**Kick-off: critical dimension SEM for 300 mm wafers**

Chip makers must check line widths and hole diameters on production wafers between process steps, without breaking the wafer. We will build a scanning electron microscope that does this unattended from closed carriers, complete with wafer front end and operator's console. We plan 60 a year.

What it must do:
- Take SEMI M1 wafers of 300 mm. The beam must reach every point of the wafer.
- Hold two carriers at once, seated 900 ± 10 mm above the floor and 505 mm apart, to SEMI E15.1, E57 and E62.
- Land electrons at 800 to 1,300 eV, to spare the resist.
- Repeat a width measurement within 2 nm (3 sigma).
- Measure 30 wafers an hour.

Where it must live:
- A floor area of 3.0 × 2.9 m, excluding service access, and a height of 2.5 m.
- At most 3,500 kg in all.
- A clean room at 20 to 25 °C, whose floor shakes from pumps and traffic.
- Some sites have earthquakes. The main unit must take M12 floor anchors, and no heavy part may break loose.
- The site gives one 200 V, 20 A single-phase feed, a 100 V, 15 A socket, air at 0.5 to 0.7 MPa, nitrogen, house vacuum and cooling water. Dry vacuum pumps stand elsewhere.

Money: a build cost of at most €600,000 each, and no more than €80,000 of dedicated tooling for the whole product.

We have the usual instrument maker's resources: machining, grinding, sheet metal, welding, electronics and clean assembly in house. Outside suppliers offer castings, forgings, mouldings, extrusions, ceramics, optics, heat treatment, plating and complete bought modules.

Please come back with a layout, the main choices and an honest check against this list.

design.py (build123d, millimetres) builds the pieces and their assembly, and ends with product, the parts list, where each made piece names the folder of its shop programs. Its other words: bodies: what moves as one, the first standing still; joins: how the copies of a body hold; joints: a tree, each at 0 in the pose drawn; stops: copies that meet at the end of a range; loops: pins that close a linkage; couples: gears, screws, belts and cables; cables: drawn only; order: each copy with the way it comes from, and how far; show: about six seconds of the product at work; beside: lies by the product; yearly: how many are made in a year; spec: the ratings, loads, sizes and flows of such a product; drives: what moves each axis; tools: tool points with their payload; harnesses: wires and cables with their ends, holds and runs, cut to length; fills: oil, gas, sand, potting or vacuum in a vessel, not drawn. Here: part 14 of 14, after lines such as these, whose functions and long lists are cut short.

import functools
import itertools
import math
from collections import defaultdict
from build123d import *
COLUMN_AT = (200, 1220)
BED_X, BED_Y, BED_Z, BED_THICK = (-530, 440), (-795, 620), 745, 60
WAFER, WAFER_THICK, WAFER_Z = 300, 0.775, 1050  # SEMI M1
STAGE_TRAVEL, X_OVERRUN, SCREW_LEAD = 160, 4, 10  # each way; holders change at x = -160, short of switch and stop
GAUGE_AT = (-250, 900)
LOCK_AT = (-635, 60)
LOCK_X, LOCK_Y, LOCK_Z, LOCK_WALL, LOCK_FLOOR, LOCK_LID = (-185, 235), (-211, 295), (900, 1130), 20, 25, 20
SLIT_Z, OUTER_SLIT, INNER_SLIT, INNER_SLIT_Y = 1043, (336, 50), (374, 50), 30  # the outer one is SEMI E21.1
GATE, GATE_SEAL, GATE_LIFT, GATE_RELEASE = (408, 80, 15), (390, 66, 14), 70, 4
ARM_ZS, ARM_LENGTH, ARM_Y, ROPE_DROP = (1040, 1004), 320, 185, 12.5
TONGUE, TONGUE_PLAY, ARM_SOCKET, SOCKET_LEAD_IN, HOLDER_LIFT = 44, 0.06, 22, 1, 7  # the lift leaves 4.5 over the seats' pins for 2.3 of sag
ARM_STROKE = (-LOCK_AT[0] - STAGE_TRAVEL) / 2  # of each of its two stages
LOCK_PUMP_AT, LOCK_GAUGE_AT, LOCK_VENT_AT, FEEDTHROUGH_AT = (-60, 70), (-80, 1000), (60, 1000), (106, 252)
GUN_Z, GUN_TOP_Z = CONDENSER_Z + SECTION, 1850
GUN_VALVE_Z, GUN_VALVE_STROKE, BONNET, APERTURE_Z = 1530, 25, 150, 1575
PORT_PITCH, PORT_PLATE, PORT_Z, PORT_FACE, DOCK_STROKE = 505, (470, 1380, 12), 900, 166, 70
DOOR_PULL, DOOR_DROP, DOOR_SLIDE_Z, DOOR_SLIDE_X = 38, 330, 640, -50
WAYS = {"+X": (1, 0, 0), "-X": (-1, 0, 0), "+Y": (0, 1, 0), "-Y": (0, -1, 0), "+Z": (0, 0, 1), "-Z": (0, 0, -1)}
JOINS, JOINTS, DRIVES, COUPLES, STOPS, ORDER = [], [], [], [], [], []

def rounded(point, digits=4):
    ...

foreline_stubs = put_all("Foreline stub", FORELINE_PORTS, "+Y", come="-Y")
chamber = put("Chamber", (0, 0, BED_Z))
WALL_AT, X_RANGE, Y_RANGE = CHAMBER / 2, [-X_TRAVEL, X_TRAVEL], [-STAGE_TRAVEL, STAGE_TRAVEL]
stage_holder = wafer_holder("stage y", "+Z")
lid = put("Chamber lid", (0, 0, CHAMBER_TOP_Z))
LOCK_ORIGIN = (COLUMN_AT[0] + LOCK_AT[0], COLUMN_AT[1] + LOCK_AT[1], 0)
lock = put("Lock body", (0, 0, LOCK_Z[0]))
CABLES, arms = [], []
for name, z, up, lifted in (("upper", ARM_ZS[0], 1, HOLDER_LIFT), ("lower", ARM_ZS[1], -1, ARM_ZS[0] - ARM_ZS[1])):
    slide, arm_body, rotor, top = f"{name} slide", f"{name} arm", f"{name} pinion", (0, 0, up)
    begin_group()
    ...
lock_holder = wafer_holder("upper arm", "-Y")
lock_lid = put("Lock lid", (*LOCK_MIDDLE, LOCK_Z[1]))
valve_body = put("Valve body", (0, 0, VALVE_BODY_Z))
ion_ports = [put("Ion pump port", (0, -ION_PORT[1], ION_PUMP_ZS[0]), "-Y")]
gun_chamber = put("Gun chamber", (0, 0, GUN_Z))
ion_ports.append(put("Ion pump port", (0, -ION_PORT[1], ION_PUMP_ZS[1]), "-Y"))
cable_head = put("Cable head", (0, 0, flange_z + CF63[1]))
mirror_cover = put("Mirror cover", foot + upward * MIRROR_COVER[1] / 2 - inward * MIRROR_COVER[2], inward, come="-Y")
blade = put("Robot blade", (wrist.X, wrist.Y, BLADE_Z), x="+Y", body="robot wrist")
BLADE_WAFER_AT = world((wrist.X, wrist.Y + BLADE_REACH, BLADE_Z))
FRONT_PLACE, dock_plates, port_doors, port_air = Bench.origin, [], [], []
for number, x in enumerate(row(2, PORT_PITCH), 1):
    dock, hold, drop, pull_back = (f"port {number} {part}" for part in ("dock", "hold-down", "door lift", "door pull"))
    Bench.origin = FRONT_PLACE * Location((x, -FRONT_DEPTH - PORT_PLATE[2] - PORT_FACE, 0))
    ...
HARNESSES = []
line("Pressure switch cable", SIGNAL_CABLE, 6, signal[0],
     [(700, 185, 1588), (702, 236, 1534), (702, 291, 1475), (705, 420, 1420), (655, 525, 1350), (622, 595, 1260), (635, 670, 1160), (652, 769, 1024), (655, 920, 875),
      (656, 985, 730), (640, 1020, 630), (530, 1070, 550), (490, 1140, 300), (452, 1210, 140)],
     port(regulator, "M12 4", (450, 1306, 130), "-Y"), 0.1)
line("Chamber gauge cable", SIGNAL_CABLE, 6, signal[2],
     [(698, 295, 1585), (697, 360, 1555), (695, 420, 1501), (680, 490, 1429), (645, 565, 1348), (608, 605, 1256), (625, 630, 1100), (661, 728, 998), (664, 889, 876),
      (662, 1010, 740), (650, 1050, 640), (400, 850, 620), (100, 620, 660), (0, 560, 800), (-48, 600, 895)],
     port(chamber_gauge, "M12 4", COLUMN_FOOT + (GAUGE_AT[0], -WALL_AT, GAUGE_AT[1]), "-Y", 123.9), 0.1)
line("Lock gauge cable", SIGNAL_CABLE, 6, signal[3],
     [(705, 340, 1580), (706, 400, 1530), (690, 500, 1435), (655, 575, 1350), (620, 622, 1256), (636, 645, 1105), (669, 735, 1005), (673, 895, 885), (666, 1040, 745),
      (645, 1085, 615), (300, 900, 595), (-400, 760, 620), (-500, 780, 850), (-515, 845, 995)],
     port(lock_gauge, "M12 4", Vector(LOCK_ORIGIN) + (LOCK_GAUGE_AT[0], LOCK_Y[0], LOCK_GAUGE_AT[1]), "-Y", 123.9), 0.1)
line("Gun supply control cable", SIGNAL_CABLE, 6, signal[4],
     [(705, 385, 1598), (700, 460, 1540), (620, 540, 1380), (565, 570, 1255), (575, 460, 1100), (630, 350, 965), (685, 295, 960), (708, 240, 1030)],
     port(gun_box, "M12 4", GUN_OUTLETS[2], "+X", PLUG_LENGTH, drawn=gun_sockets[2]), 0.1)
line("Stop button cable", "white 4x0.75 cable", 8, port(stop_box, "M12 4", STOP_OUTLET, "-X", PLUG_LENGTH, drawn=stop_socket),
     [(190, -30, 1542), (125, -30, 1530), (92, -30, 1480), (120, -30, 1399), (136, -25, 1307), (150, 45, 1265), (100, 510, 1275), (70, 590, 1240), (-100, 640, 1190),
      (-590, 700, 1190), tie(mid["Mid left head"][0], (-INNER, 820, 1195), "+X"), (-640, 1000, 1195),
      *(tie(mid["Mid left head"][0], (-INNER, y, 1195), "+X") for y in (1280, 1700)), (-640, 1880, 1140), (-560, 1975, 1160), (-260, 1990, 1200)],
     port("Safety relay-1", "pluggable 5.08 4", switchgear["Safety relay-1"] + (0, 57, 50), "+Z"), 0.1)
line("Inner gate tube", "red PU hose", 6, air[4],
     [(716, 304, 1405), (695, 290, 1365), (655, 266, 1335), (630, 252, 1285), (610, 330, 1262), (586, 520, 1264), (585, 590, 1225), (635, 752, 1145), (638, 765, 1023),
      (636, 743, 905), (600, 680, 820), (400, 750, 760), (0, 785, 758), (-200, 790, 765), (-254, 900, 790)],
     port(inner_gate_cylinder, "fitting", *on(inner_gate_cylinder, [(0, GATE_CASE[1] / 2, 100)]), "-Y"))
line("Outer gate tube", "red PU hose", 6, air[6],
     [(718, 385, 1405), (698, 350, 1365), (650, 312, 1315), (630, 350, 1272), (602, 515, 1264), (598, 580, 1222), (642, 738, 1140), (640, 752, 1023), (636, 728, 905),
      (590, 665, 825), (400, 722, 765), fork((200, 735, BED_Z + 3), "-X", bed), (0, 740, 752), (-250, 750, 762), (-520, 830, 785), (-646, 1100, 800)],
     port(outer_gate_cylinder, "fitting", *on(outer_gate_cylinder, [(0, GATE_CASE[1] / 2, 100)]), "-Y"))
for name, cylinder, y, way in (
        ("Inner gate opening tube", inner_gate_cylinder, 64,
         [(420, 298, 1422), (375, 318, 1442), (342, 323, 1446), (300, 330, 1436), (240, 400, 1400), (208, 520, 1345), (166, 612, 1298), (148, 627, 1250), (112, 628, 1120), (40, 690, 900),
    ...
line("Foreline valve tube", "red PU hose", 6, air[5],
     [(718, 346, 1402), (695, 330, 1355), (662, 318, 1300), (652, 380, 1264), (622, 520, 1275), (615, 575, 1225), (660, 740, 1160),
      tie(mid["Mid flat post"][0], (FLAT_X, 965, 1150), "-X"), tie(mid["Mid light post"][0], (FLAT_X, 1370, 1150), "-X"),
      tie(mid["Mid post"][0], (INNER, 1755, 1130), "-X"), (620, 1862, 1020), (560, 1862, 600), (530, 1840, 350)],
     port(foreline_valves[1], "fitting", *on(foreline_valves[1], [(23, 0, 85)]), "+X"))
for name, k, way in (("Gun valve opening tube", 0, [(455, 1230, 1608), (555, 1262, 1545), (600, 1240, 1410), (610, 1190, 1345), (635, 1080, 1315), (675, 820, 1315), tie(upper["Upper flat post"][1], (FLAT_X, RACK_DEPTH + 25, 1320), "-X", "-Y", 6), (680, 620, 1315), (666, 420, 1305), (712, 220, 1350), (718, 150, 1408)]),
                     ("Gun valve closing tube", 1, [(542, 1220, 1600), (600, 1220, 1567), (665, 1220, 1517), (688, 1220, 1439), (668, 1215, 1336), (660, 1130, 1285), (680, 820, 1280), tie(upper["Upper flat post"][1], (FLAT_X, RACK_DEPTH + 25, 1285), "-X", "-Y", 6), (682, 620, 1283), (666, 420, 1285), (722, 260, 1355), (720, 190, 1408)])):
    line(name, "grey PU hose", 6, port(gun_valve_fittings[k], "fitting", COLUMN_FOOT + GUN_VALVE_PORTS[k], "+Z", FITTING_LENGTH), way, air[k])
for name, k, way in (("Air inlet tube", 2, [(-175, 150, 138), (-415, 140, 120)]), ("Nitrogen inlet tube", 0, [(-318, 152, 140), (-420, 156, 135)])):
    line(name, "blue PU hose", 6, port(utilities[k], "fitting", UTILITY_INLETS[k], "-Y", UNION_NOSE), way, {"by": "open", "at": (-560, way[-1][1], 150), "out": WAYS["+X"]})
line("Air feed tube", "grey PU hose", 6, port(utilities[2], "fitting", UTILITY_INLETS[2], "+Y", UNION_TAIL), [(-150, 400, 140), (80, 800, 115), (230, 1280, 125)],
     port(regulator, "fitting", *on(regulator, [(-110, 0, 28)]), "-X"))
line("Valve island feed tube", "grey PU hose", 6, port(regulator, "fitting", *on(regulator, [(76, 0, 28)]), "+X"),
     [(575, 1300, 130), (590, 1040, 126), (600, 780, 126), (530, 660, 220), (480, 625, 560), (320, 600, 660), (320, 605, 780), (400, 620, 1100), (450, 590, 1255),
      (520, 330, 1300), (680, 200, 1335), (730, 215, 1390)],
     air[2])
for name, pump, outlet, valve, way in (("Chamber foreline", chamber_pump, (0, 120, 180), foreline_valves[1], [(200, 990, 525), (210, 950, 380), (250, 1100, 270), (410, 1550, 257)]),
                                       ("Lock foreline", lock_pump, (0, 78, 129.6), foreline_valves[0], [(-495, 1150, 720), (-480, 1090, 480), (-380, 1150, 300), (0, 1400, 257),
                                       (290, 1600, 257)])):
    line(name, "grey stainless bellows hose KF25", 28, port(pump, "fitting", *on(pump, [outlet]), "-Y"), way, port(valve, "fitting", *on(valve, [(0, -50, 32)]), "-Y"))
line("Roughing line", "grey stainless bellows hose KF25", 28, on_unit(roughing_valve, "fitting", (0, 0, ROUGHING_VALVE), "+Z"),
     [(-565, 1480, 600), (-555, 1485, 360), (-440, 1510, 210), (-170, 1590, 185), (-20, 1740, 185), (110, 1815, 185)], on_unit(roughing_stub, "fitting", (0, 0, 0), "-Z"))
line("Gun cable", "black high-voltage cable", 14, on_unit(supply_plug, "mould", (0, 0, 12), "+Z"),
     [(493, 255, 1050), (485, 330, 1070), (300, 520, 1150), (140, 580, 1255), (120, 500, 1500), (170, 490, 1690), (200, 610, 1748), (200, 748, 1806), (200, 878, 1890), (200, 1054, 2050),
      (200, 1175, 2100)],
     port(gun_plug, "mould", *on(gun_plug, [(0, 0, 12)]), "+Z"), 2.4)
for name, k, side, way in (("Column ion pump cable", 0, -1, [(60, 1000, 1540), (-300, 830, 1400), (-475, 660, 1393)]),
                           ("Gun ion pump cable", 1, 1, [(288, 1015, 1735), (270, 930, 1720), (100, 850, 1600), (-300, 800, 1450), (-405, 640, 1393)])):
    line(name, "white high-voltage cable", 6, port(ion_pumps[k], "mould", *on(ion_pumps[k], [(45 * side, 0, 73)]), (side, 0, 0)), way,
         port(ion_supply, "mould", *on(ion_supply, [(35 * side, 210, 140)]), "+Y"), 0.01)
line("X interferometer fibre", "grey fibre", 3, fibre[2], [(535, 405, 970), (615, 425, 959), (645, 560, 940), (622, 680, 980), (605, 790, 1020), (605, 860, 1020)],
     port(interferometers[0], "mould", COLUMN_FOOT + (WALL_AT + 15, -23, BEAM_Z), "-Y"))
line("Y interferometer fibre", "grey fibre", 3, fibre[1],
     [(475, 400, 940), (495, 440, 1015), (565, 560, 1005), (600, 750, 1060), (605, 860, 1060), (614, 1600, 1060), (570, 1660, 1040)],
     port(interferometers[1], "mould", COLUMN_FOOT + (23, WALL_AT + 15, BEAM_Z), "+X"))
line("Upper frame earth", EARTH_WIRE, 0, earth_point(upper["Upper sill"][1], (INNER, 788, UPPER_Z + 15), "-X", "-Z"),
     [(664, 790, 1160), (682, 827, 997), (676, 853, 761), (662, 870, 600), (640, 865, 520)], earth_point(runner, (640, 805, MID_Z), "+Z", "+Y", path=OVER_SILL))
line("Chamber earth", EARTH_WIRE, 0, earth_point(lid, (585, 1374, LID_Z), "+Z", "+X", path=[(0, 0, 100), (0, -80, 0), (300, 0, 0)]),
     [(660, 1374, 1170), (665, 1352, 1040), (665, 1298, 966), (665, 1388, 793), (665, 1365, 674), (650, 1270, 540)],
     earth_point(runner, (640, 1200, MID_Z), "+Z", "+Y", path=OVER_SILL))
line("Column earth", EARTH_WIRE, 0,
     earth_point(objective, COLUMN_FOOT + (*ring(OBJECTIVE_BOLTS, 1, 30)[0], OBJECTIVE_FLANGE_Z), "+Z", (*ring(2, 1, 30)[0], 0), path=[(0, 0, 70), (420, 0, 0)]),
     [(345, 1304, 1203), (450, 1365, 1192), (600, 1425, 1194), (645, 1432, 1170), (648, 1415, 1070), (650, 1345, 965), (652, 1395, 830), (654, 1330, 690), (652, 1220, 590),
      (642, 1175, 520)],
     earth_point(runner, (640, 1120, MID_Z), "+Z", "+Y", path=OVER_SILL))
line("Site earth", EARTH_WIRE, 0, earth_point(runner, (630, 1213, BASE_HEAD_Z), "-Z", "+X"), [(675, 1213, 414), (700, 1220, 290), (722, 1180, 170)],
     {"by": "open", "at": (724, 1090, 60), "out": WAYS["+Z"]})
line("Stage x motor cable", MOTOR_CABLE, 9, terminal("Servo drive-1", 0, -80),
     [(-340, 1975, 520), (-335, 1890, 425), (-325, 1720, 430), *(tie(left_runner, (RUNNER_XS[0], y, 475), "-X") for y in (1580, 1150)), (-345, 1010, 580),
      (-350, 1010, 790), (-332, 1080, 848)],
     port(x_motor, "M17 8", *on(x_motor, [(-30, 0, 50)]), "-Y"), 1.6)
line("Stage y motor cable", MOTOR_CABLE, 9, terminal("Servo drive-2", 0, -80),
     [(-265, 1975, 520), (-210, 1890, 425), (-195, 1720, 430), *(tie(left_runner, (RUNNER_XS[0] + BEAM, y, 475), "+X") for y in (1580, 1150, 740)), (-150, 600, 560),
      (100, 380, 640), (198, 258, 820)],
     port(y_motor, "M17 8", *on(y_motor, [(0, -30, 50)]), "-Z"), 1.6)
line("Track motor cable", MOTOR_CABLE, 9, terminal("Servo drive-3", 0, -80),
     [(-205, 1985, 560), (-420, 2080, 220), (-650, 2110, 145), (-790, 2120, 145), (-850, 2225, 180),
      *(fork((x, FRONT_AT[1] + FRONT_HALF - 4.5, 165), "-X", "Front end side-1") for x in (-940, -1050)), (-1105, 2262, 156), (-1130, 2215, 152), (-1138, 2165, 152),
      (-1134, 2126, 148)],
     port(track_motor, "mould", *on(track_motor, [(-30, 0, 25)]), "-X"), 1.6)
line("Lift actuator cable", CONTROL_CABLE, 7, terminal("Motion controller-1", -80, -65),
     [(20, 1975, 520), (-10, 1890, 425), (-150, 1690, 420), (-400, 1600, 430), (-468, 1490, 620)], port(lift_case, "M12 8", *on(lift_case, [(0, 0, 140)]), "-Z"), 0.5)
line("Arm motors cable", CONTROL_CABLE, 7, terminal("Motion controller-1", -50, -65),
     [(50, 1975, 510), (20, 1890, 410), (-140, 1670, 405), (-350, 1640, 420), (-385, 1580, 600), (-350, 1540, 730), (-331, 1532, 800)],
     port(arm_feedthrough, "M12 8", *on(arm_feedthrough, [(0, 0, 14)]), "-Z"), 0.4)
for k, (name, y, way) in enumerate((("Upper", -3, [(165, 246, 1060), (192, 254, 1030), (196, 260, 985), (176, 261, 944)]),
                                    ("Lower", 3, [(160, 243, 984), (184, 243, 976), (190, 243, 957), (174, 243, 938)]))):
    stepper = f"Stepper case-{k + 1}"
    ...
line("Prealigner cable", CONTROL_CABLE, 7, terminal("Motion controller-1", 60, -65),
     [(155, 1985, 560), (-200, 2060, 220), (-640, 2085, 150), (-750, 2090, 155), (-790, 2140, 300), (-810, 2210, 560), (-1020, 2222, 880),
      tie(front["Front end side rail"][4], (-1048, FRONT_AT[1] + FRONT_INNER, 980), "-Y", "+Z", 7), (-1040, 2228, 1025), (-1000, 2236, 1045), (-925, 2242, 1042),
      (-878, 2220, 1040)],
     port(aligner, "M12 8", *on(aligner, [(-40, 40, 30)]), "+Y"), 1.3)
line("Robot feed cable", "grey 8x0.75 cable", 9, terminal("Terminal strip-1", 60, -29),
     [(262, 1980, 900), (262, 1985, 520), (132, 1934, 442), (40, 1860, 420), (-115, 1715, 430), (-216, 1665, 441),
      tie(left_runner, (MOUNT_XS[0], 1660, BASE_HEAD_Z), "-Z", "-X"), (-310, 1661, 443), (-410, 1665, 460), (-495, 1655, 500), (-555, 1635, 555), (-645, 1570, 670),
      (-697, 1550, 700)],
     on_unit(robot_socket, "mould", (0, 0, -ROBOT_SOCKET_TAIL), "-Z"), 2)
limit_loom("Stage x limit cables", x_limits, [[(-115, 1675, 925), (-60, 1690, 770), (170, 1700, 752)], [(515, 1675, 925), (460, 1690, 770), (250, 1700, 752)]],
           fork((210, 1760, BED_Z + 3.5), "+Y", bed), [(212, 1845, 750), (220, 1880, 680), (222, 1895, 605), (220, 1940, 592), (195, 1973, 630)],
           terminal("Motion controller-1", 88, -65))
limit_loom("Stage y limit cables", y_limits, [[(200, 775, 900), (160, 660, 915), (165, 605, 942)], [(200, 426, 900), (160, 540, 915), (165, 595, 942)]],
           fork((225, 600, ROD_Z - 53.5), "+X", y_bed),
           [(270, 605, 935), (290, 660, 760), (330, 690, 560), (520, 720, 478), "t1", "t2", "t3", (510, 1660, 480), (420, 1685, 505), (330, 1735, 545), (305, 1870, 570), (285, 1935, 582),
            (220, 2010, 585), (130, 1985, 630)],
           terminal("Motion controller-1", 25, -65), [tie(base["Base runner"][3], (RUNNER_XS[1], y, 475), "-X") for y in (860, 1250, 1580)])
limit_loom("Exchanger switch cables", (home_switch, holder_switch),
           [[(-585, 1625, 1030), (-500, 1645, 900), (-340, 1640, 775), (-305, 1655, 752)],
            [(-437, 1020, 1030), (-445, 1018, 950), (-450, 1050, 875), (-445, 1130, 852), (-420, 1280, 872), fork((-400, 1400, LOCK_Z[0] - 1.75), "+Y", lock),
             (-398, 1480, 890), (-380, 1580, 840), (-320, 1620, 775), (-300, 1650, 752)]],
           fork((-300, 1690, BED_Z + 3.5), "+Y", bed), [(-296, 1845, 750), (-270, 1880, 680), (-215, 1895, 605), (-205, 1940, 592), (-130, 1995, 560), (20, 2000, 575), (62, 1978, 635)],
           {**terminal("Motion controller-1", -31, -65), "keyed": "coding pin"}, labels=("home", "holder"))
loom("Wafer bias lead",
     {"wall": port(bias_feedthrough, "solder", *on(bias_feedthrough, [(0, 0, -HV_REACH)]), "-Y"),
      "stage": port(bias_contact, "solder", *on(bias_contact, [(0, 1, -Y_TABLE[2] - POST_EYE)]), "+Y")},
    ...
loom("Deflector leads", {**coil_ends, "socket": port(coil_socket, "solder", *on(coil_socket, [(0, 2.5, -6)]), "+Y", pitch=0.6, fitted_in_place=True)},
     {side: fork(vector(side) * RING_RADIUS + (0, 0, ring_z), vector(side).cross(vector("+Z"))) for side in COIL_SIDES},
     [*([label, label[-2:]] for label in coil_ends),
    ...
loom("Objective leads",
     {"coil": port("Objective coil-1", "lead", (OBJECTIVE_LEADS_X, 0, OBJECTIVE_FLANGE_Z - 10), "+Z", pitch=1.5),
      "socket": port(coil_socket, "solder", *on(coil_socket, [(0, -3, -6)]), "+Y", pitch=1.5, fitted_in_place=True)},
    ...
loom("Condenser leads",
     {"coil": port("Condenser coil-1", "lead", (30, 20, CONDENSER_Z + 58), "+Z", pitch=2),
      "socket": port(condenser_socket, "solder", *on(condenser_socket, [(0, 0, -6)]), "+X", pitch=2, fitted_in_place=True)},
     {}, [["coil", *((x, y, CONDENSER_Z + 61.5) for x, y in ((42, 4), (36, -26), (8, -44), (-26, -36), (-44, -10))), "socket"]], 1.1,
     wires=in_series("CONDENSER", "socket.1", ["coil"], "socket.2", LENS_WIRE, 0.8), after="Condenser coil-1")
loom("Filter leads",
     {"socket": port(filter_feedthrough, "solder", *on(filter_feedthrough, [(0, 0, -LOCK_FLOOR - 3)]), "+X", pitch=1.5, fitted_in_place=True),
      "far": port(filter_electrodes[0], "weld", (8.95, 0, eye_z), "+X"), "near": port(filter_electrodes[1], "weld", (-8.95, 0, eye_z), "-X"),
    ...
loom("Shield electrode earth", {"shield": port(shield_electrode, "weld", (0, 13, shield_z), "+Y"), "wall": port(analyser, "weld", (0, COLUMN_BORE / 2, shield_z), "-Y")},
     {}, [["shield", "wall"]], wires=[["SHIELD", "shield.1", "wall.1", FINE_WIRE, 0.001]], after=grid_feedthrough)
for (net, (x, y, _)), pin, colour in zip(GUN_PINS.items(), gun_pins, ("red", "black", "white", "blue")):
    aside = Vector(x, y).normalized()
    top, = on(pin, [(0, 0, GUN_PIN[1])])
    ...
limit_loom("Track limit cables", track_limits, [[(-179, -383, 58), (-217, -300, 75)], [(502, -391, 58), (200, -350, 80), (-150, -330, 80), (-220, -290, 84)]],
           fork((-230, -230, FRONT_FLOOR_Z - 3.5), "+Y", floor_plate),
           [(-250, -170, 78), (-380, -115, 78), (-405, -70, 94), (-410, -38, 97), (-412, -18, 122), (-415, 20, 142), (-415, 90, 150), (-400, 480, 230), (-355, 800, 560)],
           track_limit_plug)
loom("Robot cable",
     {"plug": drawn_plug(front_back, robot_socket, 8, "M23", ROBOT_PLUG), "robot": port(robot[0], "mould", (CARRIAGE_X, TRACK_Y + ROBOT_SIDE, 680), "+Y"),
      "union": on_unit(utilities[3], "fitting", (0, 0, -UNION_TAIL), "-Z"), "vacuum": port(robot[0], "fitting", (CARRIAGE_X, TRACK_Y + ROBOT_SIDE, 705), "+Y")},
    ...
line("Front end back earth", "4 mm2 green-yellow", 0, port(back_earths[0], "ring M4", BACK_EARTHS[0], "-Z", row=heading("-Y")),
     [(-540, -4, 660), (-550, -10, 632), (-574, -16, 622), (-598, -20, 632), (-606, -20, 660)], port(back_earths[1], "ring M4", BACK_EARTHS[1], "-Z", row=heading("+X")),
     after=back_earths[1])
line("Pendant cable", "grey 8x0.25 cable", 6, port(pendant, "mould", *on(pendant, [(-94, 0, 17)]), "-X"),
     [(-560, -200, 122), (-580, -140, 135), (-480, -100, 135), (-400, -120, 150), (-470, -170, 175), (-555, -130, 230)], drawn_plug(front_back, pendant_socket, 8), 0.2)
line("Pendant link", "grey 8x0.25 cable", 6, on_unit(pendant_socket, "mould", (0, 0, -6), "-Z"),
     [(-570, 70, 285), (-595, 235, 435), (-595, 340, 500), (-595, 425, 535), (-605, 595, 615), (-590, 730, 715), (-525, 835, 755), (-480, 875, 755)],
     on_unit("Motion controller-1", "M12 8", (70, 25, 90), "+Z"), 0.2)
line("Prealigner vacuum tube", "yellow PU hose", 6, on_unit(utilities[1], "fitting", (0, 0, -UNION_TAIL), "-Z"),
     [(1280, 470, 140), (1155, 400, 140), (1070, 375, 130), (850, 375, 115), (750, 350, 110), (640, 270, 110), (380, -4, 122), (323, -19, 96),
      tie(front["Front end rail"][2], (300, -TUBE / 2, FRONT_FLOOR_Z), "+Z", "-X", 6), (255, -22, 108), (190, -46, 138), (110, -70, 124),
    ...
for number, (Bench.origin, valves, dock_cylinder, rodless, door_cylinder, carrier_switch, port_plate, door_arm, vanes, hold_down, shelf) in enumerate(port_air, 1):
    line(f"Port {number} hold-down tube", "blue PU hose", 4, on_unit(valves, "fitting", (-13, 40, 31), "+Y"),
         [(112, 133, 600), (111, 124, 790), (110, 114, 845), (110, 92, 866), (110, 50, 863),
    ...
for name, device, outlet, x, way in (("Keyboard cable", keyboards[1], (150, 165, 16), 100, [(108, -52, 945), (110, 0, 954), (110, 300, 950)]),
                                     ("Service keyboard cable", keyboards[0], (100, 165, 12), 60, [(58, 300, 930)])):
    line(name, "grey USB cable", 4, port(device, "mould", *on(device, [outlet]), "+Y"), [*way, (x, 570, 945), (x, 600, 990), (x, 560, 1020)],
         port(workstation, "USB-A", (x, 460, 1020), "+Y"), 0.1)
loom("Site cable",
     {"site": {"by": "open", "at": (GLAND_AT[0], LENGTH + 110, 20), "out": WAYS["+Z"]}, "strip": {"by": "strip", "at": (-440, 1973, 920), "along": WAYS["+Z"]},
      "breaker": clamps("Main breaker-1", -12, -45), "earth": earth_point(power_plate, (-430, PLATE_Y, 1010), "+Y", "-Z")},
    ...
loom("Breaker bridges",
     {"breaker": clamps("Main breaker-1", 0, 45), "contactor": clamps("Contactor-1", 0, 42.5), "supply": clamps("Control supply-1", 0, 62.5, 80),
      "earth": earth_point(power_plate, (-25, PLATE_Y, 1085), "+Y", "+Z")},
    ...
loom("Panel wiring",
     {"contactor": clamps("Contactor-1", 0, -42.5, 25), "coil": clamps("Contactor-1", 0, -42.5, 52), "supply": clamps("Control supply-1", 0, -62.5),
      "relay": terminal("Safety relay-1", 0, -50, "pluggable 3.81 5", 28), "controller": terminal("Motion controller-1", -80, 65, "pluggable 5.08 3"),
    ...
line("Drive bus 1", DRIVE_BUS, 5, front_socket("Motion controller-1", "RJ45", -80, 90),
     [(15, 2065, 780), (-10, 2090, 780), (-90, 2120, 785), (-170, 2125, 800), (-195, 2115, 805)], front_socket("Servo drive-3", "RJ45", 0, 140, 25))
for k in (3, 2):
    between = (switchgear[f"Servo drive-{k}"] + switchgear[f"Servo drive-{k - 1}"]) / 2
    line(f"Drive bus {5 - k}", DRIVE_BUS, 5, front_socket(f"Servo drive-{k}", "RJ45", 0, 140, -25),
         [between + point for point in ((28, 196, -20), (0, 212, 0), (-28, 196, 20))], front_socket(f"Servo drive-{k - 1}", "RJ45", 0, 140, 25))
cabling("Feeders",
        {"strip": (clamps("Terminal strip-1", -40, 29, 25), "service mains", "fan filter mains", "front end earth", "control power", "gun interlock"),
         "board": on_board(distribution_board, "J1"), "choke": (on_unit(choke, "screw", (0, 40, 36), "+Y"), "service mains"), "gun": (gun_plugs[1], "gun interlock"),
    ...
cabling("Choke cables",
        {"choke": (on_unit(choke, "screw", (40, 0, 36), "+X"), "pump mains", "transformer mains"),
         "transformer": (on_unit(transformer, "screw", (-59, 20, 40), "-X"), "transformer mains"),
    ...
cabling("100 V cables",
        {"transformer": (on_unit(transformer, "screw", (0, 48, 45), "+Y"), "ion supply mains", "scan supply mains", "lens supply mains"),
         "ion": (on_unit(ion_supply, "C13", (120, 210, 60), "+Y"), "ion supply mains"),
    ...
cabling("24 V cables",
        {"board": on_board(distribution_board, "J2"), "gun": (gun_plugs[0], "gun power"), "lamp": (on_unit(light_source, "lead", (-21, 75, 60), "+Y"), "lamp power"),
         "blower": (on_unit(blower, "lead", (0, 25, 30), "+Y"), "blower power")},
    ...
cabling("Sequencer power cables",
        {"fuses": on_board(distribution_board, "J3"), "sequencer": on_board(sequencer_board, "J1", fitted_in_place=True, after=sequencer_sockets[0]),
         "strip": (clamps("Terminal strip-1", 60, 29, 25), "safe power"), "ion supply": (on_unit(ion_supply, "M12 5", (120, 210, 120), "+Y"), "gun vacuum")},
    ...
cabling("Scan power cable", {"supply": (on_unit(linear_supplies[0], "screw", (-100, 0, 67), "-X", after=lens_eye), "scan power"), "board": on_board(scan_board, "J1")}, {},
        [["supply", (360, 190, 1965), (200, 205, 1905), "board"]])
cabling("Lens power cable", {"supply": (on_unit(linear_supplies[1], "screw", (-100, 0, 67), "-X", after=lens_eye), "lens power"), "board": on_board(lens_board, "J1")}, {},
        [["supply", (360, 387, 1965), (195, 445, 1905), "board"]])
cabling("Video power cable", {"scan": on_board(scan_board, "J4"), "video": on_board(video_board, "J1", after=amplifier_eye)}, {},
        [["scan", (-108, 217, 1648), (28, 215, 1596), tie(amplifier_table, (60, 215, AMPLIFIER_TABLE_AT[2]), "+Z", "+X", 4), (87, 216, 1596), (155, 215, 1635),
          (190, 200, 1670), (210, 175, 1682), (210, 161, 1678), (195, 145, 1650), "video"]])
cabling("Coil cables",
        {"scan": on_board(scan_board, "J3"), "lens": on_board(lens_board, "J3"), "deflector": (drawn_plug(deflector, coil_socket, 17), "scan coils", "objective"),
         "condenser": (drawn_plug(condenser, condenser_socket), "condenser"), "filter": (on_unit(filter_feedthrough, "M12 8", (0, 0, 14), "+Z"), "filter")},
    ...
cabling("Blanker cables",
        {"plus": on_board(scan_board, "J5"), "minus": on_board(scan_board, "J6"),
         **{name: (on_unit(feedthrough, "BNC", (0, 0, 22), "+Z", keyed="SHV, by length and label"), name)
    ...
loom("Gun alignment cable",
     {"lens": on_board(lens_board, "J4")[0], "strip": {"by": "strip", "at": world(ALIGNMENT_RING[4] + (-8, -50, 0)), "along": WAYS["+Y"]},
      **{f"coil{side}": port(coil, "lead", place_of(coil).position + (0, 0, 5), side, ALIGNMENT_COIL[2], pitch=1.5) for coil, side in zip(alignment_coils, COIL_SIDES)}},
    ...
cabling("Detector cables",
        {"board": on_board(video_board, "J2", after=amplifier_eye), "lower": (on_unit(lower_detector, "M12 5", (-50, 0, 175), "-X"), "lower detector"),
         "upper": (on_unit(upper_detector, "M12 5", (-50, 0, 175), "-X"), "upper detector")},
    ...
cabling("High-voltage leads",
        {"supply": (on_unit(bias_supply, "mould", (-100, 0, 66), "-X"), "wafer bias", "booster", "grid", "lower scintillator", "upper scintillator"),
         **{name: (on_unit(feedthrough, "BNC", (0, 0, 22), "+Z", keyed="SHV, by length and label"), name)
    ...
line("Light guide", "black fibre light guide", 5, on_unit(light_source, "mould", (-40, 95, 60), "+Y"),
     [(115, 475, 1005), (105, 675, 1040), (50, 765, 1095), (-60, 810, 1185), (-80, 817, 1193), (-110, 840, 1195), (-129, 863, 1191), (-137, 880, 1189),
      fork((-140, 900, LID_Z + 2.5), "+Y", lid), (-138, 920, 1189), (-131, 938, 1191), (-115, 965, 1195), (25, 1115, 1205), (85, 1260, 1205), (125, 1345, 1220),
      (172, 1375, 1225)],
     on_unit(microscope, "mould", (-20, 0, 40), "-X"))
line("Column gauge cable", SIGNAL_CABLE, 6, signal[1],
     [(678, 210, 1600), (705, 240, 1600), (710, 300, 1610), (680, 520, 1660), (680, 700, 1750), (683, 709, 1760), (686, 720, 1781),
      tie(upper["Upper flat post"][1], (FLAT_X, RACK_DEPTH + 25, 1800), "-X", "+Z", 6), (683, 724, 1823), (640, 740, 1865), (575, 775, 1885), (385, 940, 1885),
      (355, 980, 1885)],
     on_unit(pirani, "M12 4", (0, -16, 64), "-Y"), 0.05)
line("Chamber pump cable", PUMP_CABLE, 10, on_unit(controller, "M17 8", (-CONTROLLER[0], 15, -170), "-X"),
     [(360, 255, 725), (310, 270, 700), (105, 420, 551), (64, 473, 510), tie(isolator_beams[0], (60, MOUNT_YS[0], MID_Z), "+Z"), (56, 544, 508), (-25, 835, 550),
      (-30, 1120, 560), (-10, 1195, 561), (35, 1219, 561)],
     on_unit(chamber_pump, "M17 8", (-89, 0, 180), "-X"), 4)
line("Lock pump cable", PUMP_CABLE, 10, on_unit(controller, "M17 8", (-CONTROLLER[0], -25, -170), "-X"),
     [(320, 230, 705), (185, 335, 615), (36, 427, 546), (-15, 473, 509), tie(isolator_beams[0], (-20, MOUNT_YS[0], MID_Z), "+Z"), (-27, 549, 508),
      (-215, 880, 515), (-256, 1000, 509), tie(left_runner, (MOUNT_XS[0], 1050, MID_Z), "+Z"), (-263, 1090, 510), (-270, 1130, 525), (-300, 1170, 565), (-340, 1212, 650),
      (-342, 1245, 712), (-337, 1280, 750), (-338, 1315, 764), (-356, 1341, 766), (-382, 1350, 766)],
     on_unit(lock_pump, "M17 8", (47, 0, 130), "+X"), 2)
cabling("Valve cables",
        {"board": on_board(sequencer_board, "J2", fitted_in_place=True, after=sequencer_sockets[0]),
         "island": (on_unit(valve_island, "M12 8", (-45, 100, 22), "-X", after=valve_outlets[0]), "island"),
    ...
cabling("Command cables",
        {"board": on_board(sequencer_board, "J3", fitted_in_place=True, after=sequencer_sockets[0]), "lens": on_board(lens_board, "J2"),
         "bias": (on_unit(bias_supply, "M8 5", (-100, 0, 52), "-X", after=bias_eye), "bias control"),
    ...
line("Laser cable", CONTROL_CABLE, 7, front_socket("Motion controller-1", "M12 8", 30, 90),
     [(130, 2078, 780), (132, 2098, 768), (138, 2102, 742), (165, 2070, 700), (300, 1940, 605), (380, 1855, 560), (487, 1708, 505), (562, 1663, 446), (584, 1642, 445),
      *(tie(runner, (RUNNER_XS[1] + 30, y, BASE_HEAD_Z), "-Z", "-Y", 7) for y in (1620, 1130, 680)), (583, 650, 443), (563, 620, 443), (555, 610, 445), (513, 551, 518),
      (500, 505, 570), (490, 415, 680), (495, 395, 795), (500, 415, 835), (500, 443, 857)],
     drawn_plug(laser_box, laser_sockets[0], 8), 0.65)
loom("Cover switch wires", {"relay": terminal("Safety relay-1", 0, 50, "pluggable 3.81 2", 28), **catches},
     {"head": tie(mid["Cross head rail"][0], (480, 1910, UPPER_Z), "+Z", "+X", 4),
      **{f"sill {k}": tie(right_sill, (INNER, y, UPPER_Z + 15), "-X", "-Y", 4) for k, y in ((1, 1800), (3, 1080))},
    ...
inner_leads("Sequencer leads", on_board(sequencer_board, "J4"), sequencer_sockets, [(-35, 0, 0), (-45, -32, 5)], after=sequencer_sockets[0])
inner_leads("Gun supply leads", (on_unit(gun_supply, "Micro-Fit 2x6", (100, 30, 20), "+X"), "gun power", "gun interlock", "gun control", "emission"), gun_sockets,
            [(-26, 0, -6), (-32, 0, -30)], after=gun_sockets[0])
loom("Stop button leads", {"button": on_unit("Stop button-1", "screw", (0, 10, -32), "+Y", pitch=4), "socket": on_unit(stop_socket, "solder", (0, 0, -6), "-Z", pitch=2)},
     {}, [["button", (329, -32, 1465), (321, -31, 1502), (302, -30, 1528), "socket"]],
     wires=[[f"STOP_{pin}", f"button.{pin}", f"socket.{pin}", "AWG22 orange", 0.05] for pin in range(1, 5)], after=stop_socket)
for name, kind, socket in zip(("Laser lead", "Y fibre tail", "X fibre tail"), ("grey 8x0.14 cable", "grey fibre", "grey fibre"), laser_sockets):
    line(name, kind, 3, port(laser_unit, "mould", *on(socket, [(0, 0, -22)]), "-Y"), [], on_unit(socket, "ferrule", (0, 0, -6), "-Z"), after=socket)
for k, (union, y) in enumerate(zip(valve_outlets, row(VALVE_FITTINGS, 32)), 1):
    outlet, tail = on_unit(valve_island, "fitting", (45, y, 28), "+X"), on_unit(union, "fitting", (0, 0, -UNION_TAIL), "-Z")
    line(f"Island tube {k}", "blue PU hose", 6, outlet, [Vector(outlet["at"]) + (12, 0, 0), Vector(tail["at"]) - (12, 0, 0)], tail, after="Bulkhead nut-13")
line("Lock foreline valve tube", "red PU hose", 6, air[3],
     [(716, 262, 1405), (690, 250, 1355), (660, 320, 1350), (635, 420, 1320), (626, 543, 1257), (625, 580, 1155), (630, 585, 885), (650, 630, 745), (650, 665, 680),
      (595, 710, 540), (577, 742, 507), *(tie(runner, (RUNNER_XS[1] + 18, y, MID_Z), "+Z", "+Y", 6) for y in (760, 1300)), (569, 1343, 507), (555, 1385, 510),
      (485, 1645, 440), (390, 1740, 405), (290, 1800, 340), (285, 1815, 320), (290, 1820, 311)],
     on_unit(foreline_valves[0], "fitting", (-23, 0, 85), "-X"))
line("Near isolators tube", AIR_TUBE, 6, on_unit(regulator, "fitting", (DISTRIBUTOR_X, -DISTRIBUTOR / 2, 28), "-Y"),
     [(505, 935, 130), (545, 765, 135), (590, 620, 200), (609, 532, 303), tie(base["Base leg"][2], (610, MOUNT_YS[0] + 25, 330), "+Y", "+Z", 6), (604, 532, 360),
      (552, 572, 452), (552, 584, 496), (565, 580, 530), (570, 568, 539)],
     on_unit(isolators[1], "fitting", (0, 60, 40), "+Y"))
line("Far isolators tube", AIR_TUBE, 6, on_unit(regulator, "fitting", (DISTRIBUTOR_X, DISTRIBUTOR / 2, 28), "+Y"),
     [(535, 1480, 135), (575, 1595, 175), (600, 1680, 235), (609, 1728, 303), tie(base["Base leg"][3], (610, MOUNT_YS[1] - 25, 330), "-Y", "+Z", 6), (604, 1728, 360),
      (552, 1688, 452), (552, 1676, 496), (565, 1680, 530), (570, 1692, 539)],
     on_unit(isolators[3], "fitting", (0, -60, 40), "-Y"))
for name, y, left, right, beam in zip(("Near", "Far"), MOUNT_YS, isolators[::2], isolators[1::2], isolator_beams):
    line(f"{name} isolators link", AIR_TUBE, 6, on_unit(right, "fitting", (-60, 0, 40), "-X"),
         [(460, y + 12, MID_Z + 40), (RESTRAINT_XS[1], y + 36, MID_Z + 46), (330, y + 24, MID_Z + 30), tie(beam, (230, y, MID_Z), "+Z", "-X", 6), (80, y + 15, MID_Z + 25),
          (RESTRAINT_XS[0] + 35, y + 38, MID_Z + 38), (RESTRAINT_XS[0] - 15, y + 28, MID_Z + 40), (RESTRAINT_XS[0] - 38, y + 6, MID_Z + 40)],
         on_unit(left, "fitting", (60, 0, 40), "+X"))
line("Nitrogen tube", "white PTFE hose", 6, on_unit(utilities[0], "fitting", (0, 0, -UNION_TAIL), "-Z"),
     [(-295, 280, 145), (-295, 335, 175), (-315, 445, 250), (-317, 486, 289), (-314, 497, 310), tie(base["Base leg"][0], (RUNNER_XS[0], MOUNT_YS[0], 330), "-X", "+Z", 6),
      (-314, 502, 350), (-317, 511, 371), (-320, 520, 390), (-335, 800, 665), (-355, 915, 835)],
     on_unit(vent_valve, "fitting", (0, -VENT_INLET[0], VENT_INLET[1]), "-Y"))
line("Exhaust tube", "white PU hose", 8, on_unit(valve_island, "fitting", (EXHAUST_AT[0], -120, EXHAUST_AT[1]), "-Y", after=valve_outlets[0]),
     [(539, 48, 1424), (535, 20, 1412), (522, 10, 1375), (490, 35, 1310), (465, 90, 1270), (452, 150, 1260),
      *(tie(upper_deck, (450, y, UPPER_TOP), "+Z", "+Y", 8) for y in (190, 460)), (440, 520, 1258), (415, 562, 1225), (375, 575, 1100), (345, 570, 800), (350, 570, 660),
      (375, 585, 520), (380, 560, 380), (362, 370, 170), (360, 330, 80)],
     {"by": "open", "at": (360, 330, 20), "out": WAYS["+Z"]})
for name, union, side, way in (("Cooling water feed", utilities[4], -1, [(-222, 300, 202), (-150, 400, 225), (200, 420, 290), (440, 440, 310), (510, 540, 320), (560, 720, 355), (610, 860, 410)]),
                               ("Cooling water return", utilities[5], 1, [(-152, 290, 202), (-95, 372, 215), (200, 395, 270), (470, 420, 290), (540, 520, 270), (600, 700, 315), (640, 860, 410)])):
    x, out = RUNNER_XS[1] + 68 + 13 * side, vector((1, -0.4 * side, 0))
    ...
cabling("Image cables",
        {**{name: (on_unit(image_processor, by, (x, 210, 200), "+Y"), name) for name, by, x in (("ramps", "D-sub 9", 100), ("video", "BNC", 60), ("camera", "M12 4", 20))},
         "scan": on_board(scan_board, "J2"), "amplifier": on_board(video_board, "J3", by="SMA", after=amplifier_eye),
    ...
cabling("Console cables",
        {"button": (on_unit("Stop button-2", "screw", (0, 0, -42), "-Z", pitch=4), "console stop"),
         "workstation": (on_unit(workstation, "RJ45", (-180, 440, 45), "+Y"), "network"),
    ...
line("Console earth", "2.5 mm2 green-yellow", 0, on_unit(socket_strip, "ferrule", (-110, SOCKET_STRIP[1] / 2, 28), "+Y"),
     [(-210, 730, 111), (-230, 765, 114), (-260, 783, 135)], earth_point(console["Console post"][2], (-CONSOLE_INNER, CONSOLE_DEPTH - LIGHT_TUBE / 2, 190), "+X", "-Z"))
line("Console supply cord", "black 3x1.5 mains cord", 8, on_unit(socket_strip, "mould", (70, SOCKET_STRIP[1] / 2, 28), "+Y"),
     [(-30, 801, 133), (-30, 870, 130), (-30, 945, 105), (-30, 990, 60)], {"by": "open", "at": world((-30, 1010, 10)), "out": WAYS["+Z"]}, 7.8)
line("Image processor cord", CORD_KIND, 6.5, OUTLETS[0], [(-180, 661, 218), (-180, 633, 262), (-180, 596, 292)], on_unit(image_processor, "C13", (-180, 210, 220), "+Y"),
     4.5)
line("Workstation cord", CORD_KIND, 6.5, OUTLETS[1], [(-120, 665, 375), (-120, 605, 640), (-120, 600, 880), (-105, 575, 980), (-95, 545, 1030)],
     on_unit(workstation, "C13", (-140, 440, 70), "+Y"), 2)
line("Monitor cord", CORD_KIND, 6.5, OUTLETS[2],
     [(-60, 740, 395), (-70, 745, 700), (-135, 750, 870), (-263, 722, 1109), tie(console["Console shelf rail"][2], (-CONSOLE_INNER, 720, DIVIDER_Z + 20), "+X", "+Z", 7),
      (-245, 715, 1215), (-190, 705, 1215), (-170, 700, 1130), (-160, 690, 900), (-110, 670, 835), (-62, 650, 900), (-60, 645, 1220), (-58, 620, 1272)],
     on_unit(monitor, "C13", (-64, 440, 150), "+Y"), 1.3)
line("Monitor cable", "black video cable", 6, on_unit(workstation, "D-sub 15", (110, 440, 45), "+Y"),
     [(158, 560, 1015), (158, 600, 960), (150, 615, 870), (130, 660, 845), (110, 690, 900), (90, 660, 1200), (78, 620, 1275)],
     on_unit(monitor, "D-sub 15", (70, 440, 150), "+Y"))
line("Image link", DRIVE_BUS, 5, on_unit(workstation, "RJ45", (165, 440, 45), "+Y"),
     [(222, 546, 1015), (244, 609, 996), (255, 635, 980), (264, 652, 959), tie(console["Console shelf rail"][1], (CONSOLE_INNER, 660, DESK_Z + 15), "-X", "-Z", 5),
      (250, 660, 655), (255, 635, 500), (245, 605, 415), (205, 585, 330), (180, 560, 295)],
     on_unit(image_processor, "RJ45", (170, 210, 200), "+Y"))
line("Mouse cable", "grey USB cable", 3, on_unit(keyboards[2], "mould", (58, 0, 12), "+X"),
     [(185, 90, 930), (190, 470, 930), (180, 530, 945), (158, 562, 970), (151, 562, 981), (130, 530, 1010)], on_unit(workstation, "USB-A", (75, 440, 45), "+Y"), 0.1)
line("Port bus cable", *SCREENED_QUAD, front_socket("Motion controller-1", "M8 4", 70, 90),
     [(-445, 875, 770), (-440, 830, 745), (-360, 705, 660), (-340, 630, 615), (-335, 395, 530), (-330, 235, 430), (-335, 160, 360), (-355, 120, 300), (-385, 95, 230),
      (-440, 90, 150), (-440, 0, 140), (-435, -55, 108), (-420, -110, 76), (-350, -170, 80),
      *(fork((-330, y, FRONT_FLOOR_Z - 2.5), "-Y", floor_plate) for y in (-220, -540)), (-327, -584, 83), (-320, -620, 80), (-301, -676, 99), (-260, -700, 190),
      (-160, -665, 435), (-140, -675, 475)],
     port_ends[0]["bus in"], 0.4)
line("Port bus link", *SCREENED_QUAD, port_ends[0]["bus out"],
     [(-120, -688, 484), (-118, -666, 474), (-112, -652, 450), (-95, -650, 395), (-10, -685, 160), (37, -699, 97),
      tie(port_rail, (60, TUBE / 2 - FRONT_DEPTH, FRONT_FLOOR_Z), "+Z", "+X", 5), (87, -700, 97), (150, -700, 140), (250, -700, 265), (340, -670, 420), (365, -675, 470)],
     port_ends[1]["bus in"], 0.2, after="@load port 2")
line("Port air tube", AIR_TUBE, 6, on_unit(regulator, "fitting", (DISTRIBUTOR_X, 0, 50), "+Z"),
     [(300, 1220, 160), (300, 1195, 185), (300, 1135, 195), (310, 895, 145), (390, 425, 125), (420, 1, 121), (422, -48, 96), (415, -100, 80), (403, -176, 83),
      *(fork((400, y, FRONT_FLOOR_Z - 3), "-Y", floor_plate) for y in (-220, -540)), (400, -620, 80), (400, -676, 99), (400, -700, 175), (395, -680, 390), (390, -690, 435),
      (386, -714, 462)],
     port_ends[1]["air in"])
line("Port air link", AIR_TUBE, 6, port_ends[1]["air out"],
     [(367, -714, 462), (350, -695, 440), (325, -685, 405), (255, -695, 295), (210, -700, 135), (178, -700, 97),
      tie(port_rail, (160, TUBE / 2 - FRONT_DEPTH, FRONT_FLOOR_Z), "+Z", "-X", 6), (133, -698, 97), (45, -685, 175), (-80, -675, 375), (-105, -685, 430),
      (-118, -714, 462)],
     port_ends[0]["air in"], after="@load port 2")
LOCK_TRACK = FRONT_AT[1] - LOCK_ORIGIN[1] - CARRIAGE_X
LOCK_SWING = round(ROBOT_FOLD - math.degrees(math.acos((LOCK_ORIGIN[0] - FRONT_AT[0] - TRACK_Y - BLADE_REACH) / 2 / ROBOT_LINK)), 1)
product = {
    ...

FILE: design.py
    # 200 V 20 A: Site cable, gland, main breaker, Breaker bridges to control supply and contactor. Behind the contactor the terminal strip's fuses feed
    #   the three servo drives (6 A, Panel wiring; Stage x, Stage y and Track motor cables, with the brakes), the robot (6 A, Robot feed cable and
    #   Robot cable), the fan filter unit (2 A, Feeders) and, through the choke (10 A, Feeders and Choke cables), transformer and pump controller
    #   (Chamber pump cable, Lock pump cable).
    # 100 V 3 A from the transformer (100 V cables): ion pump supply (both ion pump cables, 5 kV) and two linear supplies.
    # 2 x 15 V 3 A from each linear supply: scan board and lens board (Scan and Lens power cable; Coil cables to the column), and from the scan board
    #   the video board (Video power cable) and both detectors (Detector cables).
    # 24 V 20 A from the control supply: safety relay and motion controller (4 A, Panel wiring), which runs arm steppers, lift actuator, prealigner, laser
    #   and the load ports' valves, and reads the limit switches and the exchanger's home and holder switches; distribution board (16 A, Feeders), which feeds gun supply, light source and blower
    #   (24 V cables) and the sequencer board's logic (Sequencer power cables).
    # The sequencer works valve island, roughing valve and vent valve and reads the reed switches of gates and gun valve (Valve cables), three gauges and the pressure
    #   switch; it releases pumps, gun and bias supply, and sets the lens board (Command cables, Gun supply control cable). The ion pump supply gives it both
    #   pressures, and holds a relay in series with the gun's release and the gun valve; the lock gauge's atmosphere switch shuts the vent valve.
    # The image processor unblanks the beam through the scan board (Blanker cables); the lens board centres it on the aperture (Gun alignment cable).
    # High voltage: Gun cable; High-voltage leads from the bias supply to wafer, booster, analyser grid and both scintillators.
    # Console, 100 V 10 A from its own cord, which earths its frame: socket strip, workstation, monitor and image processor (Image cables to scan board, video board, microscope).
    # Air, 0.5 MPa: union, regulator, then four isolators, both load ports (hold-down, dock, keys, door pull and lift) and the valve island (gates, gun valve,
    #   foreline valves), whose exhaust is led down to the floor.
    # Nitrogen: union, vent valve with its regulator, relief valve. House vacuum: unions, prealigner and robot blade. Cooling water, 2 l/min: union, chamber pump, union.
    "cables": CABLES,
    "harnesses": HARNESSES,
    "tools": [{"on": stage_holder, "at": [*COLUMN_AT, WAFER_Z], "payload_kg": 0.13},
              {"on": lock_holder, "at": [*LOCK_ORIGIN[:2], WAFER_Z], "payload_kg": 0.13},
              {"on": blade, "at": BLADE_WAFER_AT, "payload_kg": 0.13}],
    "fills": [{"in": cable_head, "of": "silicone potting", "litres": 0.23}],
    "beside": [mirror_cover],
    "order": ORDER,
    "show": [
        {"move": {"port 1 hold-down": 90, "port 1 left key": 90, "port 1 right key": 90}, "seconds": 0.2},
        {"move": {"track": LOCK_TRACK, "outer gate clamp": GATE_RELEASE, "gun valve": GUN_VALVE_STROKE, "stage x": 140, "push rod": -120, "port 1 door pull": DOOR_PULL},
         "seconds": 0.7},
        {"move": {"outer gate lift": GATE_LIFT, "stage x": -60, "push rod": 140, "port 1 door lift": DOOR_DROP, "port 2 dock": DOCK_STROKE, "hatch": 85}, "seconds": 0.6},
        {"move": {"robot shoulder": LOCK_SWING, "robot elbow": -2 * LOCK_SWING, "robot wrist": LOCK_SWING, "stage x": 80, "push rod": 20}, "seconds": 0.7},
        {"move": {"robot shoulder": 0, "robot elbow": 0, "robot wrist": 0, "stage x": -100, "push rod": -140, "prealigner": 360}, "seconds": 0.6},
        {"move": {"outer gate lift": 0, "track": -140, "robot lift": 120, "gun valve": 0, "hatch": 0}, "seconds": 0.7},
        {"move": {"outer gate clamp": 0, "exchanger lift": ARM_ZS[0] - ARM_ZS[1], "stage x": -STAGE_TRAVEL, "push rod": LOCK_AT[1] - 30}, "seconds": 0.5},
        {"move": {"inner gate clamp": GATE_RELEASE}, "seconds": 0.2},
        {"move": {"inner gate lift": GATE_LIFT, "track": 0, "robot lift": 0}, "seconds": 0.5},
        {"move": {"lower slide": ARM_STROKE}, "seconds": 0.6},
        {"move": {"lower slide": 0}, "seconds": 0.5},
        {"move": {"exchanger lift": HOLDER_LIFT, "stage x": STAGE_TRAVEL}, "seconds": 0.4},
        {"move": {"upper slide": ARM_STROKE}, "seconds": 0.6},
    ],
    "spec": {
        "grams": 3_000_000,  # an estimate, dry: main unit 2,400 kg, front end 400 kg, console 200 kg
        "wafer": WAFER, "mbar": 1e-5, "bake_c": 150, "bar": 6, "volts": 200, "watts": 3500, "range_c": [20, 25],
        "flows": [{"of": "nitrogen", "bar": 1, "bore": INNER_SLIT[1] / 2, "in": rounded(Vector(LOCK_ORIGIN) + (*LOCK_PUMP_AT, LOCK_Z[0] + LOCK_FLOOR)), "out": [*COLUMN_AT, BED_Z + 20],
                   "open": {"inner gate clamp": GATE_RELEASE, "inner gate lift": GATE_LIFT}, "shut": {"inner gate clamp": 0, "inner gate lift": 0}}],
        "vacuum": [chamber, lid, lock, lock_lid, valve_body, gun_chamber],
        "mates": [[ion_ports[0], "CF40 flange"], [ion_ports[1], "CF40 flange"], [gun_chamber, "CF63 flange", [*COLUMN_AT, GUN_TOP_Z], WAYS["+Z"]],
                  [chamber, "ISO-F160 flange", [*COLUMN_AT, BED_Z], WAYS["-Z"]],
                  [lock, "ISO-F63 flange", rounded(Vector(LOCK_ORIGIN) + (*LOCK_PUMP_AT, LOCK_Z[0])), WAYS["-Z"]],
                  [chamber, "KF25 port", [COLUMN_AT[0] + GAUGE_AT[0], COLUMN_AT[1] - WALL_AT, GAUGE_AT[1]], WAYS["-Y"]],
                  [lock, "slit 300", rounded(Vector(LOCK_ORIGIN) + (LOCK_X[0], 0, SLIT_Z)), WAYS["-X"]],
                  [foreline_stubs[0], "KF25 flange"], [stage_holder, "wafer pocket 300", [*COLUMN_AT, WAFER_Z], WAYS["+Z"]],
                  [dock_plates[0], "load port"], [port_doors[0], "port door"]],
    },
}
